Our laboratories keep PCR samples in lidded 96-well boxes stacked loose on freezer shelves, so staff unload half a shelf, with the door open, to reach one box. We want a drawer rack that stands on the shelf and keeps every box in a known place.

1. Hold 16 boxes of up to 128 × 88 × 32 mm and 125 g each.
2. Fit a shelf bay 142 mm wide, 165 mm high and 400 mm deep, handles included, with the drawers shut. The shelf is flat and the rack can't be fixed to it.
3. Each box must come out without another being lifted off it or moved from its place. No more than 10 boxes may leave the cold at a time.
4. A full drawer free of frost must move with 30 N or less anywhere in its travel. When it is frozen in, people will tug the handle with up to 100 N, and nothing may stay bent.
5. A drawer pulled in haste must stop while the rack still holds it, with more than half of its boxes in reach. It must also come right out for washing, without tools.
6. The rack must stand safely with one full drawer open and the rest empty.
7. One person carries the full rack: 6 kg at most.
8. It lives at −80 °C, with swings to −86 °C. It is washed in detergent, wiped with 70% ethanol and autoclaved at 121 °C.
9. Each drawer shows a card of 66 × 30 mm that can be changed without tools.
10. We need 1,000 racks a year, at a works cost of 90 dollars or less.

**Design reasoning**

**Sixteen boxes in the bay**

The bay decides how the boxes lie. With their short side across, only three fit in 400 mm of depth, and even five layers would hold only 15. With the long side across, four fit, so I need four layers: 128 mm of boxes in 165 mm of height.

One pull-out with all 16 boxes would break the limit of 10 in the warm. Four shallow drawers would keep most in the cold, but each extra deck weighs about 0.4 kg. Boxes take 2 kg of the 6 kg, so the empty rack may weigh 4 kg. Two more decks would bring this design from 3.6 to 4.4 kg before their drawers had floors. I choose two drawers, each with four compartments two boxes high.

The boxes can't simply be stacked, since each must come out alone. The upper box sits on ledges 41.8 mm above the drawer's underside and lifts straight up. The lower one leaves sideways: a finger through a hatch in the floor raises it over a 6 mm lip on the right. Between the lip and the ledges' undersides are 34.3 mm, for a 32 mm box. A rail higher up on that side keeps the upper boxes in.

Compartments are pitched at 93.5 mm, which leaves at least 92 mm between walls. Across, the narrowest place is 129 mm, at the ears that carry the rail.

**Material**

Moulded plastic would need large tools for 1,000 racks a year, and many grades turn brittle at −80 °C. Coated mild steel rusts where the coating chips. Stainless steel 304 takes the cold, the autoclave and the washing bare. With one alloy for frame and drawers, the sliding gaps hardly change with temperature.

**Sliding without slides**

The width leaves 14 mm beside a box. A pair of ordinary telescopic slides takes about 25 mm, and its grease would stiffen in the cold. So the drawer's floor lies on the web of a shallow channel, whose flanges guide it with 1.2 mm of play a side, and 1.0 mm at the tail.

A full drawer weighs about 21 N: 11 N of steel and 10 N of boxes. At a starting friction of 0.4 it moves with 8.4 N. The worst place is full travel. There the centre of gravity is about 99 mm outside the mouth and only 91 mm of drawer is still inside. The nose dips until the rear wall bears under the deck above, with 21 × 99/91 ≈ 23 N, and the mouth carries 44 N. Friction on both would be about 27 N to start, but the pull acts at the handle's hinge, 63.5 mm up, and tips the nose further. With that moment in the balance I get about 26 N while it slides, at a friction of 0.3, and 38 N if it has to start there, with about 58 N on the mouth.

**Stopping a drawer that must also come out**

A spring latch could ice up. Instead I lance a low bridge from the channel near its mouth, and it runs in a track in the drawer's floor. After 290 mm the track's end meets the bridge's square edge, with three of four compartments clear. Lifted 1.5 mm within its 1.8 mm of head room, the drawer passes over.

The floor is 1.5 mm thick and the boxes lie on it, so the bridge can be only 1.3 mm high. When the nose dips, the floor rises there by 1.8 × 17/91 = 0.34 mm and the catch falls to 0.96 mm. I estimate just over 0.5 mm with every tolerance against it; a 1.2 mm floor with a 1 mm bridge would leave 0.3 mm. This is the detail I trust least.

**Frame**

Closed side panels would add about 0.7 kg and shut out cold air. I use three channel sections of 0.8 mm sheet, the top one inverted, with a flat post at each front corner. At the rear, a panel with two flanges braces the frame against racking and stops the drawers. The whole is 383 × 138.6 × 159 mm without handles.

**The tug**

A fixed bow with 25 mm of finger room won't fit, since the bay leaves only 17 mm in front of the frame. A hinged wire bail lies almost flat. The opening left by the front wall's ledge is behind its grip, so a fingertip gets in.

Each bail end takes 50 N in a clip 43 mm from the middle, so the grip sees 50 × 43 = 2,150 N·mm. In 3.5 mm wire, with a section modulus of 4.21 mm³, that is 511 MPa. Soft 304 yields at about 215 MPa and would need nearly 5 mm. Hard-drawn 301 yields above 1,000 MPa and carries it at 3.5 mm.

The pull goes on through clips and front into floor, side wall and rail. I estimate 195 MPa in the drawer at 1.2 mm gauge, and a cautious estimate has it yield from 72 N. Bending stress falls with the square of thickness, so 1.5 mm sees about 125 MPa. Sheet of 1.5 mm throughout would put the empty rack near 4.9 kg. So the drawers get 1.5 mm and the frame stays at 0.8 mm.

**Making a thousand**

The cost aim rules out dies for most pieces. Posts and rails are laser-cut strips. The top, back and drawers are laser-cut and bent on a brake. The channels are punched, because the bridge is one stroke of a form tool. Each drawer is one blank with front, floor, rear wall, left wall and lip, and only two corners to weld. That asks for slits round the ledges and reliefs where bends meet.

The divider is the exception. At 6,000 a year a progressive die pays, and I estimate it saves about half a dollar apiece. Label holders and clips are laser-cut and formed over mandrels, and a CNC bender makes the bails. The sheet and wire are bought; there are no bought mechanisms.

**Assembly**

The three decks and the back go into a squaring jig and are spot welded, then the posts. For each drawer the side wall's corners are TIG welded, and the label holder is spot welded on. The bail is laid on the front, and two clips are welded over its ends. Three dividers drop into slots and their tabs are fused from outside. The rail is spot welded to the ears, and its rear end is TIG welded. Everything is deburred, and passivated after welding. The drawers then go in, lifted over their stops.

**Check against the brief**

1. Boxes: met as drawn. There are 16 places, and the tightest clearances are 129 mm across, 92 mm lengthwise and 34.3 mm in height. The 1 mm to spare across still needs a tolerance sum for bends and welds.
2. Bay: met, at 138.6 × 159 mm and about 388 mm deep with the handles hanging. In height each level still gains its pads; with 0.5 mm pads above and below a drawer that makes 159 + 2 × 1.0 = 161 mm.
3. Access: each box comes out alone, but the limit of 10 is missed as drawn: with both drawers at their stops, 12 boxes are out. The bar under 6 has to hold that to eight. For the rear two of a drawer, the whole drawer has to be lifted out as a tray.
4. Pull: missed near the stop. A full drawer slides there with about 26 N, but takes about 38 N to start outward again; a hand under its nose relieves it, but can free the stop. The 100 N tug is to be tested. The margin in the drawer is thin: where 1.2 mm sheet would miss with first yield near 72 N, the cautious estimate for 1.5 mm is 72 × (1.5/1.2)² ≈ 112 N. The rack is loose, so the other hand has to hold it, also over a full drawer's last stretch. PTFE pads at mouth and tail have to cut friction to 0.2 or less, even in the cold, where PTFE grips more. The same balance then gives at most 16 N; that can still drag the rack, so the hand stays.
5. Stop: six of eight boxes are in reach, and the drawer comes out without tools. The worst-case catch of just over 0.5 mm is to be tested. I expect it to bear arrival at about 0.6 m/s; a harder slam may bend the web, so its gauge has to be worked out for a pull in haste.
6. Standing: met at rest. One full drawer tips with 21 N × 99 mm = 2.1 N·m. The frame and the other, empty drawer hold with about 4.9 N·m. Two full drawers out will tip the rack, and nothing interlocks them. A sliding bar on the frame's front has to keep one drawer shut while the other is out, and both in carrying. It must stand the 100 N tug too, since a barred drawer feels frozen in.
7. Mass: met as drawn, 3.6 + 2.0 = 5.6 kg, which leaves 0.4 kg for the bar, the pads and any stiffening. Without the bar nothing latches the drawers, so the rack has to be carried level.
8. Cold and cleaning: met by the choice of steel, as 304 stays tough far below −86 °C; open for the pads and their fixing until they are chosen. Bleach would pit it and has to be kept away.
9. Card: met, with a pocket 67.6 mm wide and 31.8 mm high, open at the top. Its lips cover the card's margins and leave about 51 × 21 mm in sight. The drawer has to be ajar to change it.
10. Cost: not costed. The one-piece drawer blank, the plain sliding and the single die serve it.

A side knock on an open drawer is also to be tested. It may bend something from about 10 N. The loose rack should swivel at about 5 N, but has only 3.4 mm of play in the bay. What yields first has to be found and stiffened.

**Next**

The model below lacks these changes; all four steps hold up its release.

1. Draw the bar; try both drawers.
2. Choose thin pads, and a fixing that stands the cold and the autoclave; raise the decks to make room for them. Raise the stop by the thickness of the pads under the floor, and keep the full head room besides. Work out the web's gauge and the tolerance sum across the boxes.
3. Tug a frozen and a barred drawer, slam one into its stop, knock it from the side, measure the pull cold.
4. Cost the rack.

design.py (build123d, millimetres) builds the pieces and their assembly, and ends with product, the parts list, where each made piece names the folder of its shop programs. Its other words: bodies: what moves as one, the first standing still; joins: how the copies of a body hold; joints: a tree, each at 0 in the pose drawn; holds_by: the pair that keeps a setting, or hand, or load; stops: copies that meet at the end of a range; order: each copy with the way it comes from, and how far; show: about six seconds of the product at work; carries: the load of its use; yearly: how many are made in a year; spec: the ratings, loads, sizes and flows of such a product.

FILE: design.py
"""Stainless freezer rack: two drawers of four compartments, each for two 96-well PCR boxes."""
from math import asin, cos, degrees, pi, radians, sin, tan

from build123d import *


MATERIAL = "stainless steel 304"
WIRE_MATERIAL = "stainless spring steel 301"  # hard-drawn; a tug of 100 N at the handle gives 510 MPa

# Sheet metal
T = 0.8  # gauge of frame and clips
WALL = 1.5  # gauge of drawers and dividers, for a tug of 100 N at the handle
R, RO = WALL, 2 * WALL  # their bend radii; a square bend has one thickness inside
K = 0.38  # neutral line at that radius
SLIT = 1.8  # round tongues and under ears
RELIEF = 4.1  # bend reliefs under the ears and at the floor's corners
GAP = 0.2  # at a welded corner, and round a tab in its slot
CORNER = 2
SPOT_D, SPOT_DEPTH = 2, 0.1  # dent that a spot weld leaves; the laser marks its place

# Frame
LENGTH, WIDTH, HEIGHT = 383, 138.6, 159
LEVELS = 2
LEVEL = (HEIGHT - T) / LEVELS
CHANNEL_L, CHANNEL_W, CHANNEL_H = LENGTH - 2 * T, WIDTH - 2 * T, 14
POST_W, POST_H = 24, 157
BACK_H, BACK_FLANGE = 155, 15
LAP = 8  # from a channel's web to the middle of its welds
LAPS = [z - HEIGHT / 2 for z in (LAP, LEVEL + LAP, HEIGHT - LAP)]  # from half height
POST_SPOTS, BACK_SPOTS, SPOT_DROP = 14, 5, 4  # the two welds of a lap lie so far apart in depth and in height
BACK_LAP = 8.5  # from the back to the middle of its welds; an electrode of 10 clears the corner

# Drawer; a compartment clears the SBS footprint, 127.76 x 85.48, long side across
BAYS, PITCH = 4, 93.5
SIDE_PLAY, HEAD_ROOM = 1.2, 1.8  # the rail lies flush with the lip below it
DRAWER_W, DRAWER_H = CHANNEL_W - 2 * (T + SIDE_PLAY), LEVEL - T - HEAD_ROOM
INNER_L, INNER_W = BAYS * PITCH - WALL, DRAWER_W - 2 * WALL
WING, WING_ANGLE, WING_PROUD = 5, 45, 0.2  # the rear wall's edges lead the drawer in, ahead of its sides
TAIL = WING * sin(radians(WING_ANGLE)) + WALL * cos(radians(WING_ANGLE))  # depth of that wall with its wings
RECESS = 3  # fronts behind the frame's mouth
MIDDLE = RECESS + WALL + INNER_L / 2
HOME = LENGTH - T - (MIDDLE + INNER_L / 2 + TAIL)  # travel left to the back
LEDGE_Z, LEDGE, LEDGE_CORNER = 41.8, 15, 5  # seat of the upper boxes; reach from a wall's middle
WALL_LEDGE_W, FORE_LEDGE_W, AFT_LEDGE_W = 95, 82, 116
TONGUE = LEDGE - R - WALL / 2 + pi / 2 * (R + K * WALL)  # a ledge before it is bent
STRAP = 36  # carries a divider's fore ledge and parts the aft ledge in two
SIDE_H, NOTCH_Z, NOTCH_CORNER = 60, 14, 10  # left wall; an upper box is pinched and lifted through its notch
LIP = 6  # keeps the lower boxes in on the right
HATCH_W, HATCH_L = 83, PITCH - 2 * LEDGE  # floor opening, for a finger that lifts a lower box over the lip
LAST_HATCH_W = 35  # leaves the floor whole behind the out-stop
RUNNER = 15  # unbroken right edge of the floor, which rides over the channel's mouth
RAIL_H, RAIL_T = 14, 1
RAIL_Z = DRAWER_H - RAIL_H / 2
EAR = 12  # weld lap for the rail
TABS, TAB, TAB_PITCH = 4, 8, 35  # a divider's tabs stand in slots of floor and side wall
DIVIDER_PLAY = 0.4  # to the side wall and to the lip

# Out-stop: a bridge lanced from the channel runs in a track in the drawer's floor; lifting the nose clears it
STOP_Y, STOP_L, STOP_W, STOP_H = 11, 6, 15, 1.3  # its cut edge stands square to the pull, and passes under the boxes
TRACK_W, TRACK_PLAY = 20, 1
TRAVEL = 290  # three compartments are out; for the fourth the drawer is taken out as a tray
TRACK = (STOP_Y - HOME - TRACK_PLAY, STOP_Y + STOP_L + TRAVEL)

# Label holder
HOLDER_T = 0.6  # also the inside radius of its hems
HOLDER_W, HOLDER_H, HOLDER_Z = 70, 33, 59.5
HOLDER_LIP, HOLDER_NOTCH, HOLDER_CORNER, HOLDER_SPOTS = 9.5, 2.5, 4, 40

# Handle and clips
WIRE, WIRE_CHAMFER = 3.5, 0.3
WIRE_BEND = 2 * WIRE  # the least for spring wire
HANDLE_W, PIN, KNEE, SHIN, CRANK = 107, 16.5, 13, 13, 20
CLIP_L, CLIP_W, CLIP_PITCH, CLIP_CORNER, CLIP_SLOPE, CLIP_SPOTS = 25, 10, 86, 3, 75, 16
EYE_R = WIRE / 2 + 0.25
PIVOT_Z = 63.5
GRIP_OUT, GRIP_DROP = SHIN * sin(radians(CRANK)), KNEE + SHIN * cos(radians(CRANK))
HANG = degrees(asin((EYE_R - WIRE / 2) / KNEE))  # the knees lie on the drawer front
SWING = 167  # until the arms meet the channel above

X, Y, Z = Vector(1, 0, 0), Vector(0, 1, 0), Vector(0, 0, 1)
ABOVE, BELOW = (Align.CENTER, Align.MIN), (Align.CENTER, Align.MAX)


def setback(angle, t=WALL):
    """From the start of a bend to its outside corner."""
    return 2 * t * tan(radians(angle / 2))


def flange(heel, run, rise, width, reach, corner=CORNER, t=WALL, angle=90):
    """A bend and its leg: sheet that comes along run turns toward rise. heel: middle of the outside corner."""
    start = setback(angle, t)
    with BuildPart() as leg:
        with BuildSketch(Plane.XZ.offset(start)):
            Rectangle(width, t, align=ABOVE)
        revolve(axis=Axis((0, -start, 2 * t), X), revolution_arc=angle)
        with BuildSketch(Plane.XY.rotated((angle, 0, 0))) as straight:
            with Locations((0, start)):
                Rectangle(width, reach - start, align=ABOVE)
            if corner:
                fillet(straight.vertices().group_by(Axis.Y)[-1], corner)
        extrude(amount=t)
    return Plane(heel, run.cross(rise), rise).location * leg.part


def window(width, way):
    """The opening that a ledge leaves in its wall, above (1) or below (-1) it."""
    with BuildSketch() as opening:
        with Locations((0, LEDGE_Z - RO if way > 0 else LEDGE_Z + R)):
            Rectangle(width + 2 * SLIT, TONGUE + SLIT, align=ABOVE if way > 0 else BELOW)
        fillet(opening.vertices().group_by(Axis.Y)[-1 if way > 0 else 0], LEDGE_CORNER + SLIT)
    return opening.sketch


def end_wall(width):
    """A drawer's front or rear wall, outer face at y = 0: bent up from the floor, with a tongue bent in as a ledge."""
    with BuildPart() as wall:
        add(flange((0, 0, 0), -Y, Z, width, DRAWER_H, 0))
        with BuildSketch(Plane.XZ):
            add(window(WALL_LEDGE_W, -1))
        extrude(amount=-WALL, mode=Mode.SUBTRACT)
        add(flange((0, 0, LEDGE_Z - WALL), -Z, Y, WALL_LEDGE_W, LEDGE + WALL / 2, LEDGE_CORNER))
    return wall.part


def eared(plate, y):
    """A cross wall whose front lies at y, with an ear for the rail."""
    heel = DRAWER_W / 2 - RAIL_T
    with BuildPart() as wall:
        add(plate)
        with BuildSketch(Plane.XZ.offset(-y)):
            with Locations((heel, DRAWER_H - RAIL_H)):
                Rectangle(2 * RO, RAIL_H, align=ABOVE)
                SlotOverall(2 * RELIEF, SLIT, align=BELOW)
        extrude(amount=-WALL, mode=Mode.SUBTRACT)
        add(flange((heel, y, RAIL_Z), X, Y, RAIL_H, EAR))
    return wall.part


def lap_spots(y, pitch):
    """The welds of an upright to the three channels."""
    return [(y + way * pitch / 2, z - way * SPOT_DROP / 2) for z in LAPS for way in (-1, 1)]


def make_top():
    with BuildPart() as top:
        with BuildSketch():
            Rectangle(CHANNEL_W - 4 * T, CHANNEL_L, align=ABOVE)
        extrude(amount=T)
        for side in (-1, 1):
            add(flange((side * CHANNEL_W / 2, CHANNEL_L / 2, 0), side * X, Z, CHANNEL_L, CHANNEL_H, t=T))
    return top.part


def make_channel():
    """Base and shelf: the top's section, with the bridge of the out-stop."""
    with BuildPart() as channel:
        add(make_top())
        for z, mode in ((T, Mode.ADD), (0, Mode.SUBTRACT)):
            with BuildSketch(Plane.XZ.offset(-STOP_Y)):
                with Locations((0, z)):
                    Trapezoid(STOP_W, STOP_H, 45, align=ABOVE)
            extrude(amount=-STOP_L, mode=mode)
    return channel.part


def make_post():
    with BuildPart() as post:
        with BuildSketch(Plane.YZ):
            RectangleRounded(POST_W, POST_H, CORNER)
        extrude(amount=-T)
        with BuildSketch(Plane.YZ):
            with Locations(lap_spots(0, POST_SPOTS)):
                Circle(SPOT_D / 2)
        extrude(amount=-SPOT_DEPTH, mode=Mode.SUBTRACT)
    return post.part


def make_back():
    """Braces the frame and stops the drawers; its flanges are the rear posts."""
    with BuildPart() as back:
        with BuildSketch(Plane.XZ):
            Rectangle(WIDTH - 4 * T, BACK_H)  # a plain panel
        extrude(amount=T)
        for side in (-1, 1):
            add(flange((side * WIDTH / 2, 0, 0), side * X, -Y, BACK_H, BACK_FLANGE, t=T))
        with BuildSketch(Plane.YZ.offset(WIDTH / 2), Plane.YZ.offset(-WIDTH / 2)):
            with Locations(lap_spots(-BACK_LAP, BACK_SPOTS)):
                Circle(SPOT_D / 2)
        extrude(amount=SPOT_DEPTH, both=True, mode=Mode.SUBTRACT)
    return back.part


def make_drawer():
    """Floor, side wall, lip and both end walls in one blank; the side wall's two corners are welded."""
    heel = DRAWER_W / 2 + WING_PROUD - WING * cos(radians(WING_ANGLE))
    rear_w, rear = 2 * (heel - setback(WING_ANGLE)), INNER_L / 2 + TAIL
    with BuildPart() as drawer:
        with BuildSketch():
            with Locations((0, R - INNER_L / 2)):
                Rectangle(DRAWER_W - 2 * RO, INNER_L + TAIL - R - RO, align=ABOVE)
            for bay, width in enumerate([HATCH_W] * (BAYS - 1) + [LAST_HATCH_W]):
                with Locations(((DRAWER_W - width) / 2 - RUNNER, (bay - (BAYS - 1) / 2) * PITCH)):
                    RectangleRounded(width, HATCH_L, R, mode=Mode.SUBTRACT)
            with Locations((0, TRACK[0] - MIDDLE)):
                RectangleRounded(TRACK_W, TRACK[1] - TRACK[0], R, align=ABOVE, mode=Mode.SUBTRACT)
            with GridLocations(TAB_PITCH, PITCH, TABS, BAYS - 1):
                Rectangle(TAB + GAP, WALL + GAP, mode=Mode.SUBTRACT)
        extrude(amount=WALL)
        add(flange((-DRAWER_W / 2, 0, 0), -X, Z, INNER_L - 2 * GAP, SIDE_H))
        with BuildSketch(Plane.YZ.offset(-DRAWER_W / 2)) as notches:
            with Locations((0, SIDE_H)):
                Rectangle(INNER_L, CORNER, align=ABOVE)
            with Locations((0, NOTCH_Z)), GridLocations(PITCH, 0, BAYS, 1):
                Rectangle(HATCH_L, SIDE_H - NOTCH_Z, align=ABOVE)
            fillet(notches.vertices().group_by(Axis.Y)[1].sort_by(Axis.X)[1:-1], LEDGE_CORNER)
            fillet(notches.vertices().group_by(Axis.Y)[0], NOTCH_CORNER)
            with Locations((0, SIDE_H)), GridLocations(PITCH, 0, BAYS - 1, 1):
                Rectangle(WALL + GAP, TAB + GAP, align=BELOW)
        extrude(amount=WALL, mode=Mode.SUBTRACT)
        add(flange((DRAWER_W / 2, 0, 0), X, Z, INNER_L - 2 * (RELIEF - WALL), LIP))
        with Locations((0, -INNER_L / 2 - WALL)):
            add(eared(end_wall(INNER_W), 0))
        with Locations(Pos(0, rear) * Rot(Z=180)):
            add(end_wall(rear_w))
        for side in (-1, 1):
            add(flange((side * heel, rear, (DRAWER_H + RELIEF) / 2), side * X, -Y, DRAWER_H - RELIEF, WING, R, angle=WING_ANGLE))
        with Locations((0, -INNER_L / 2 - WALL)), GridLocations(DRAWER_W, 0, 2, 1):
            Box(2 * RELIEF, 2 * RELIEF, 2 * RELIEF, mode=Mode.SUBTRACT)
        with Locations((0, rear)), GridLocations(DRAWER_W, 0, 2, 1):
            Box(DRAWER_W - rear_w + 2 * WALL, 2 * (TAIL + RELIEF - WALL), 2 * RELIEF, mode=Mode.SUBTRACT)
    return drawer.part


def make_divider():
    """A cross wall on tabs: the lower tongue is bent forward as a ledge, the upper ones rearward."""
    aft_w = (AFT_LEDGE_W - STRAP) / 2 - SLIT
    shoulder = (AFT_LEDGE_W - FORE_LEDGE_W) / 2 - SLIT
    root, tab_l = R + WALL / 2, WALL - GAP  # the tabs end short, so that their welds lie sunk
    with BuildPart() as divider:
        with BuildSketch(Plane.XZ) as plate:
            with Locations((0, WALL)):
                Rectangle(INNER_W - 2 * DIVIDER_PLAY, DRAWER_H - WALL, align=ABOVE)
            chamfer(plate.vertices().group_by(Axis.Y)[0], CORNER)  # clears the drawer's bends
            fillet(plate.vertices().group_by(Axis.Y)[-1].sort_by(Axis.X)[0], CORNER)
            with Locations((0, WALL)):
                RectangleRounded(TRACK_W, 2 * SLIT, R, mode=Mode.SUBTRACT)  # clears the out-stop
                with GridLocations(TAB_PITCH, 0, TABS, 1):
                    Rectangle(TAB, tab_l, align=BELOW)
            with Locations((DIVIDER_PLAY - INNER_W / 2, SIDE_H)):
                Rectangle(tab_l + DIVIDER_PLAY, TAB, align=Align.MAX)
            add(window(FORE_LEDGE_W, -1), mode=Mode.SUBTRACT)
            with GridLocations(AFT_LEDGE_W - aft_w, 0, 2, 1):
                add(window(aft_w, 1), mode=Mode.SUBTRACT)
            with Locations((0, LEDGE_Z - RO)), GridLocations(AFT_LEDGE_W + SLIT, 0, 2, 1):
                SlotOverall(RELIEF, SLIT, rotation=90, mode=Mode.SUBTRACT)  # round reliefs at the aft ledges' roots
        extrude(amount=WALL / 2, both=True)
        with BuildSketch(Plane.XY.offset(LEDGE_Z)) as ledges:
            with Locations((0, -root)):
                Rectangle(FORE_LEDGE_W, LEDGE - root, align=BELOW)
            with Locations((0, root)), GridLocations(AFT_LEDGE_W - aft_w, 0, 2, 1):
                Rectangle(aft_w, LEDGE - root, align=ABOVE)
            rows = ledges.vertices().group_by(Axis.Y)
            fillet(rows[0] + rows[-1], LEDGE_CORNER)
        extrude(amount=-WALL)
        add(flange((0, WALL / 2, LEDGE_Z - WALL), -Z, -Y, STRAP, RELIEF, 0))
        with GridLocations(AFT_LEDGE_W - shoulder, 0, 2, 1):
            add(flange((0, -WALL / 2, LEDGE_Z), Z, Y, shoulder, RELIEF, 0))
    return eared(divider.part, -WALL / 2)


def make_rail():
    """Ties the tops of a drawer's walls together and keeps the upper boxes in on the right."""
    with BuildPart() as rail:
        with BuildSketch(Plane.YZ) as strip:
            Rectangle(INNER_L, RAIL_H)
            fillet(strip.vertices().group_by(Axis.X)[0], CORNER)  # the square end is welded to the rear wall's wing
        extrude(amount=RAIL_T / 2, both=True)
    return rail.part


def make_label_holder():
    """A pocket for a card: three mitred lips hemmed over a plate, open at the top (+y)."""
    x, y, fold = HOLDER_W / 2, HOLDER_H / 2, 2 * HOLDER_T
    mitre = HOLDER_LIP + HOLDER_NOTCH - fold
    with BuildPart() as holder:
        with BuildSketch():
            Polygon((0, fold - y), (x - HOLDER_NOTCH, fold - y), (x - fold, HOLDER_NOTCH - y), (x - fold, y), (0, y), align=None)
        extrude(amount=HOLDER_T)
        with BuildSketch(Plane.XY.offset(2 * fold)) as lips:
            Polygon((x - fold, HOLDER_NOTCH - y), (x - fold, y), (x - HOLDER_LIP, y), (x - HOLDER_LIP, mitre - y), align=None)
            fillet(lips.vertices().group_by(Axis.Y)[-1].sort_by(Axis.X)[0], HOLDER_CORNER)
            Polygon((0, fold - y), (x - HOLDER_NOTCH, fold - y), (x - mitre, HOLDER_LIP - y), (0, HOLDER_LIP - y), align=None)
        extrude(amount=-HOLDER_T)
        side = holder.faces().group_by(Axis.X)[-1].sort_by(Axis.Z)[0]
        bottom = holder.faces().group_by(Axis.Y)[0].sort_by(Axis.Z)[0]
        revolve(side, Axis((x - fold, 0, fold), -Y), 180)
        revolve(bottom, Axis((0, fold - y, fold), -X), 180)
        mirror(about=Plane.YZ)
        with BuildSketch(Plane.XY.offset(HOLDER_T)):
            with Locations((0, PIVOT_Z - HOLDER_Z)), GridLocations(HOLDER_SPOTS, 0, 2, 1):
                Circle(SPOT_D / 2)
        extrude(amount=-SPOT_DEPTH, mode=Mode.SUBTRACT)
    return holder.part


def make_clip():
    """A saddle strap; the handle's pin lies along x, EYE_R above the feet."""
    apex = EYE_R + (EYE_R + T / 2) / cos(radians(CLIP_SLOPE))
    toe = (apex - T / 2) / tan(radians(CLIP_SLOPE))
    with BuildPart() as clip:
        with BuildLine(Plane.YZ):
            FilletPolyline((-CLIP_L / 2, T / 2), (-toe, T / 2), (0, apex), (toe, T / 2), (CLIP_L / 2, T / 2),
                           radius=(1.5 * T, EYE_R + T / 2, 1.5 * T))
        with BuildSketch(Plane.XZ.offset(CLIP_L / 2)):
            Rectangle(CLIP_W, T, align=ABOVE)
        sweep()
        ends = clip.edges().filter_by(Axis.Z).group_by(Axis.Y)
        fillet(ends[0] + ends[-1], CLIP_CORNER)
        with BuildSketch(Plane.XY.offset(T)):
            with GridLocations(0, CLIP_SPOTS, 1, 2):
                Circle(SPOT_D / 2)
        extrude(amount=-SPOT_DEPTH, mode=Mode.SUBTRACT)
    return clip.part


def make_handle():
    """A bail about the x axis; the crank in its arms holds the grip off the drawer front."""
    arm = HANDLE_W / 2
    half = [(arm - PIN, 0, 0), (arm, 0, 0), (arm, 0, -KNEE), (arm, -GRIP_OUT, -GRIP_DROP)]
    with BuildPart() as handle:
        with BuildLine():
            FilletPolyline(*half, *[(-x, y, z) for x, y, z in reversed(half)], radius=WIRE_BEND)
        with BuildSketch(Plane.YZ.offset(arm - PIN)):
            Circle(WIRE / 2)
        sweep()
        chamfer(handle.faces().filter_by(GeomType.PLANE).edges(), WIRE_CHAMFER)
    return handle.part


FLOORS = [T + i * LEVEL for i in range(LEVELS)]
DRAWERS = [Pos(0, MIDDLE, z) for z in FLOORS]
FRONTS = [Pos(0, RECESS, z) * Rot(X=90) for z in FLOORS]
PIVOTS = [(0, RECESS - EYE_R, z + PIVOT_Z) for z in FLOORS]

if __name__ == "__main__":
    channel, top, post, back = make_channel(), make_top(), make_post(), make_back()
    drawer, divider, rail = make_drawer(), make_divider(), make_rail()
    holder, clip, handle = make_label_holder(), make_clip(), make_handle()
    assembly = Compound(children=[
        *[Pos(0, 0, z - T) * channel for z in FLOORS],  # Channel
        Pos(0, 0, HEIGHT) * Rot(Y=180) * top,  # Top-1
        Pos(-WIDTH / 2, POST_W / 2, HEIGHT / 2) * Rot(Z=180) * post,  # Post-1
        Pos(WIDTH / 2, POST_W / 2, HEIGHT / 2) * post,  # Post-2
        Pos(0, LENGTH, HEIGHT / 2) * back,  # Back-1
        *[at * drawer for at in DRAWERS],  # Drawer
        *[at * place * divider for at in DRAWERS for place in GridLocations(0, PITCH, 1, BAYS - 1)],  # Divider
        *[at * Pos((DRAWER_W - RAIL_T) / 2, 0, RAIL_Z) * rail for at in DRAWERS],  # Rail
        *[at * Pos(0, HOLDER_Z) * holder for at in FRONTS],  # Label holder
        *[at * Pos(side * CLIP_PITCH / 2, PIVOT_Z) * clip for at in FRONTS for side in (-1, 1)],  # Clip
        *[Pos(at) * Rot(X=HANG) * handle for at in PIVOTS],  # Handle
    ])

TIERS = {1: "lower", 2: "upper"}
DECKS = ["Channel-1", "Channel-2", "Top-1"]
DIVIDERS, CLIPS = ({n: [f"{piece}-{(n - 1) * each + i + 1}" for i in range(each)] for n in TIERS}
                   for piece, each in (("Divider", BAYS - 1), ("Clip", 2)))
GRIP = list(Vector(PIVOTS[1]) - (0, GRIP_OUT, GRIP_DROP))
HALF = RECESS + 2 * PITCH  # two compartments are out
HOP = 1.5  # lift over the out-stop
BY_HANDLE = {"grip": "Handle-2", "at": GRIP, "hold": "Top-1", "source": "worked"}
PIVOT_PAIRS = [["Handle-2", clip] for clip in CLIPS[2]]
ON_SHELF, UNDER_TOP = ["Drawer-2", "Channel-2"], ["Drawer-2", "Top-1"]
BOX = {"mate": "96-well PCR box 125 x 88 x 31", "hold": "Drawer-2", "source": "worked, for a box of 100 g"}

product = {
    "name": "Stainless drawer rack for PCR boxes",
    "yearly": 1000,
    "pieces": {name: {"folder": name.lower().replace(" ", "_"), "material": WIRE_MATERIAL if name == "Handle" else MATERIAL,
                      "finish": "stainless steel"}
               for name in ("Channel", "Top", "Post", "Back", "Drawer", "Divider", "Rail", "Label holder", "Clip", "Handle")},
    "bodies": {
        "frame": [*DECKS, "Post-1", "Post-2", "Back-1"],
        **{f"{tier} drawer": [f"Drawer-{n}", f"Label holder-{n}", f"Rail-{n}", *CLIPS[n], *DIVIDERS[n]] for n, tier in TIERS.items()},
        **{f"{tier} handle": [f"Handle-{n}"] for n, tier in TIERS.items()}},
    "joins": [  # laps are spot welded; the drawers' own corners, the dividers' tabs and the rails' rear ends are TIG welded flush
        *[[upright, deck, "weld"] for upright in ("Back-1", "Post-1", "Post-2") for deck in DECKS],
        *[[piece, f"Drawer-{n}", "weld"] for n in TIERS for piece in (f"Label holder-{n}", f"Rail-{n}", *CLIPS[n], *DIVIDERS[n])],
        *[[f"Rail-{n}", divider, "weld"] for n in TIERS for divider in DIVIDERS[n]]],
    "joints": [joint for n, tier in TIERS.items() for joint in (
        {"name": f"{tier} slide", "type": "slide", "on": "frame", "moves": f"{tier} drawer", "at": [0, RECESS, FLOORS[n - 1]],
         "axis": [0, -1, 0], "range": [-HOME, TRAVEL]},  # it also tips in its head room, and comes out when lifted at the stop
        {"name": f"{tier} bail", "type": "hinge", "on": f"{tier} drawer", "moves": f"{tier} handle", "at": PIVOTS[n - 1],
         "axis": [-1, 0, 0], "range": [0, SWING], "holds_by": "hand"})],  # a little less with the drawer pushed home, to 181 with it out
    "stops": [stop for n, tier in TIERS.items() for stop in (
        {"joint": f"{tier} slide", "at": -HOME, "between": [f"Drawer-{n}", "Back-1"]},
        {"joint": f"{tier} slide", "at": TRAVEL, "between": [f"Drawer-{n}", f"Channel-{n}"]},
        {"joint": f"{tier} bail", "at": 0, "between": [f"Handle-{n}", f"Drawer-{n}"]},
        {"joint": f"{tier} bail", "at": SWING, "between": [f"Handle-{n}", DECKS[n]]})],
    "order": [
        {"put": ["Channel-1"]},
        {"put": ["Back-1"], "from": [0, 1, 0], "travel": 30},
        {"put": ["Channel-2", "Top-1"], "from": [0, -1, 0], "travel": 30},
        {"put": ["Post-1"], "from": [-1, 0, 0], "travel": 20},
        {"put": ["Post-2"], "from": [1, 0, 0], "travel": 20},
        *[step for n, tier in TIERS.items() for step in (
            {"group": f"{tier} drawer", "steps": [
                {"put": [f"Drawer-{n}"]},
                {"put": [f"Label holder-{n}"], "from": [0, -1, 0], "travel": 20},
                {"put": [f"Handle-{n}"], "from": [0, -1, 0], "travel": 20},
                {"put": CLIPS[n], "from": [0, -1, 0], "travel": 20},
                {"put": DIVIDERS[n], "from": [0, 0, 1], "travel": DRAWER_H},
                {"put": [f"Rail-{n}"], "from": [1, 0, 0], "travel": 20}]},
            {"put": [f"@{tier} drawer"], "path": [[0, -TRAVEL, 0], [0, 0, HOP], [0, TRAVEL - LENGTH, 0]]})]],
    "show": [  # one drawer at a time: two full ones far out tip the rack
        {"move": {"upper bail": 90}, "seconds": 0.6}, {"move": {"upper slide": TRAVEL}, "seconds": 1.3},
        {"move": {"upper slide": 0}, "seconds": 1.1}, {"move": {"upper bail": 0, "lower bail": 90}, "seconds": 0.6},
        {"move": {"lower slide": HALF}, "seconds": 1}, {"move": {"lower slide": 0}, "seconds": 0.9},
        {"move": {"lower bail": 0}, "seconds": 0.5}],
    "carries": [{"on": [f"Drawer-{n}", *DIVIDERS[n]], "newtons": 10} for n in TIERS],  # eight boxes of up to 125 g
    "spec": {
        "size": [LENGTH - GRIP[1] + WIRE / 2, WIDTH, HEIGHT],  # with the handles
        "grams": 3600,
        "mates": [],
        "wetted": [],  # samples stay in their tubes
        "meets": ["water", "ethanol", "autoclave"],
        "range_c": [-86, 121],
        "loads": [{"on": "Handle-2", "newtons": 100, "way": [0, -1, 0], "at": GRIP}],  # a tug at a frozen drawer
        "acts": [  # empty and free of frost, as drawn; friction 0.3 sliding, 0.4 starting
            {"act": "lift", "grip": "Top-1", "at": [0, MIDDLE, HEIGHT], "by": ["weight"],
             "curve": [[0, 35], [100, 35]], "source": "worked"},  # level, a hand at each side
            {"act": "raise handle", "joint": "upper bail", "from": 0, "to": 90, **BY_HANDLE, "by": PIVOT_PAIRS,
             "curve": [[0, 0.02], [45, 0.08], [90, 0.1]]},
            {"act": "drawer", "joint": "upper slide", "from": 0, "to": HALF, **BY_HANDLE, "by": [ON_SHELF],
             "curve": [[0, 4.4], [5, 3.3], [HALF - 20, 3.3], [HALF, 4]]},
            {"act": "label card in", "mate": "label card 66 x 30 x 0.3", "at": [0, RECESS, FLOORS[1] + HOLDER_Z + HOLDER_H / 2],
             "hold": "Drawer-2", "by": ["weight of the card"], "curve": [[0, -0.005], [30, -0.005]], "source": "worked"},  # it drops in
            {"act": "pull on to the stop", "joint": "upper slide", "from": HALF, "to": TRAVEL, **BY_HANDLE,
             "by": [ON_SHELF, UNDER_TOP], "curve": [[HALF, 4], [(HALF + TRAVEL) / 2, 6.9], [TRAVEL, 13.6]]},  # the nose dips, the tail rubs
            {"act": "upper box out", **BOX, "at": [-INNER_W / 2, RECESS + PITCH / 2, FLOORS[1] + LEDGE_Z],
             "by": ["weight of the box"], "curve": [[0, 1], [40, 1]]},  # pinched by lid and base in the notch, straight up
            {"act": "lower box up to the lip", **BOX, "at": [DRAWER_W / 2 - RUNNER - LAST_HATCH_W / 2, RECESS + PITCH / 2, FLOORS[1] + WALL],
             "by": ["weight of the box"], "curve": [[0, 0.7], [LIP - WALL, 0.7]]},  # a finger in the hatch
            {"act": "lower box out", **BOX, "at": [DRAWER_W / 2, RECESS + PITCH / 2, FLOORS[1] + LIP],
             "by": ["friction of the box on lip and floor"], "curve": [[0, 0.4], [5, 0.3], [DRAWER_W, 0.3]]},
            {"act": "lift the drawer over its stop", "grip": "Drawer-2", "at": [-DRAWER_W / 2, MIDDLE, FLOORS[1] + NOTCH_Z],
             "hold": "Channel-1", "by": ["weight"], "curve": [[0, 11], [HOP, 11]], "source": "worked"},  # to take it out, and to put it back
            {"act": "drawer home", "joint": "upper slide", "from": TRAVEL, "to": -HOME, **BY_HANDLE, "by": [ON_SHELF, UNDER_TOP],
             "curve": [[TRAVEL, 8.3], [(HALF + TRAVEL) / 2, 4.6], [HALF, 3.3], [-HOME, 3.3]]},
            {"act": "drop handle", "joint": "upper bail", "from": 90, "to": 0, **BY_HANDLE, "by": PIVOT_PAIRS,
             "curve": [[90, -0.09], [45, -0.07], [0, -0.01]]}]},
}
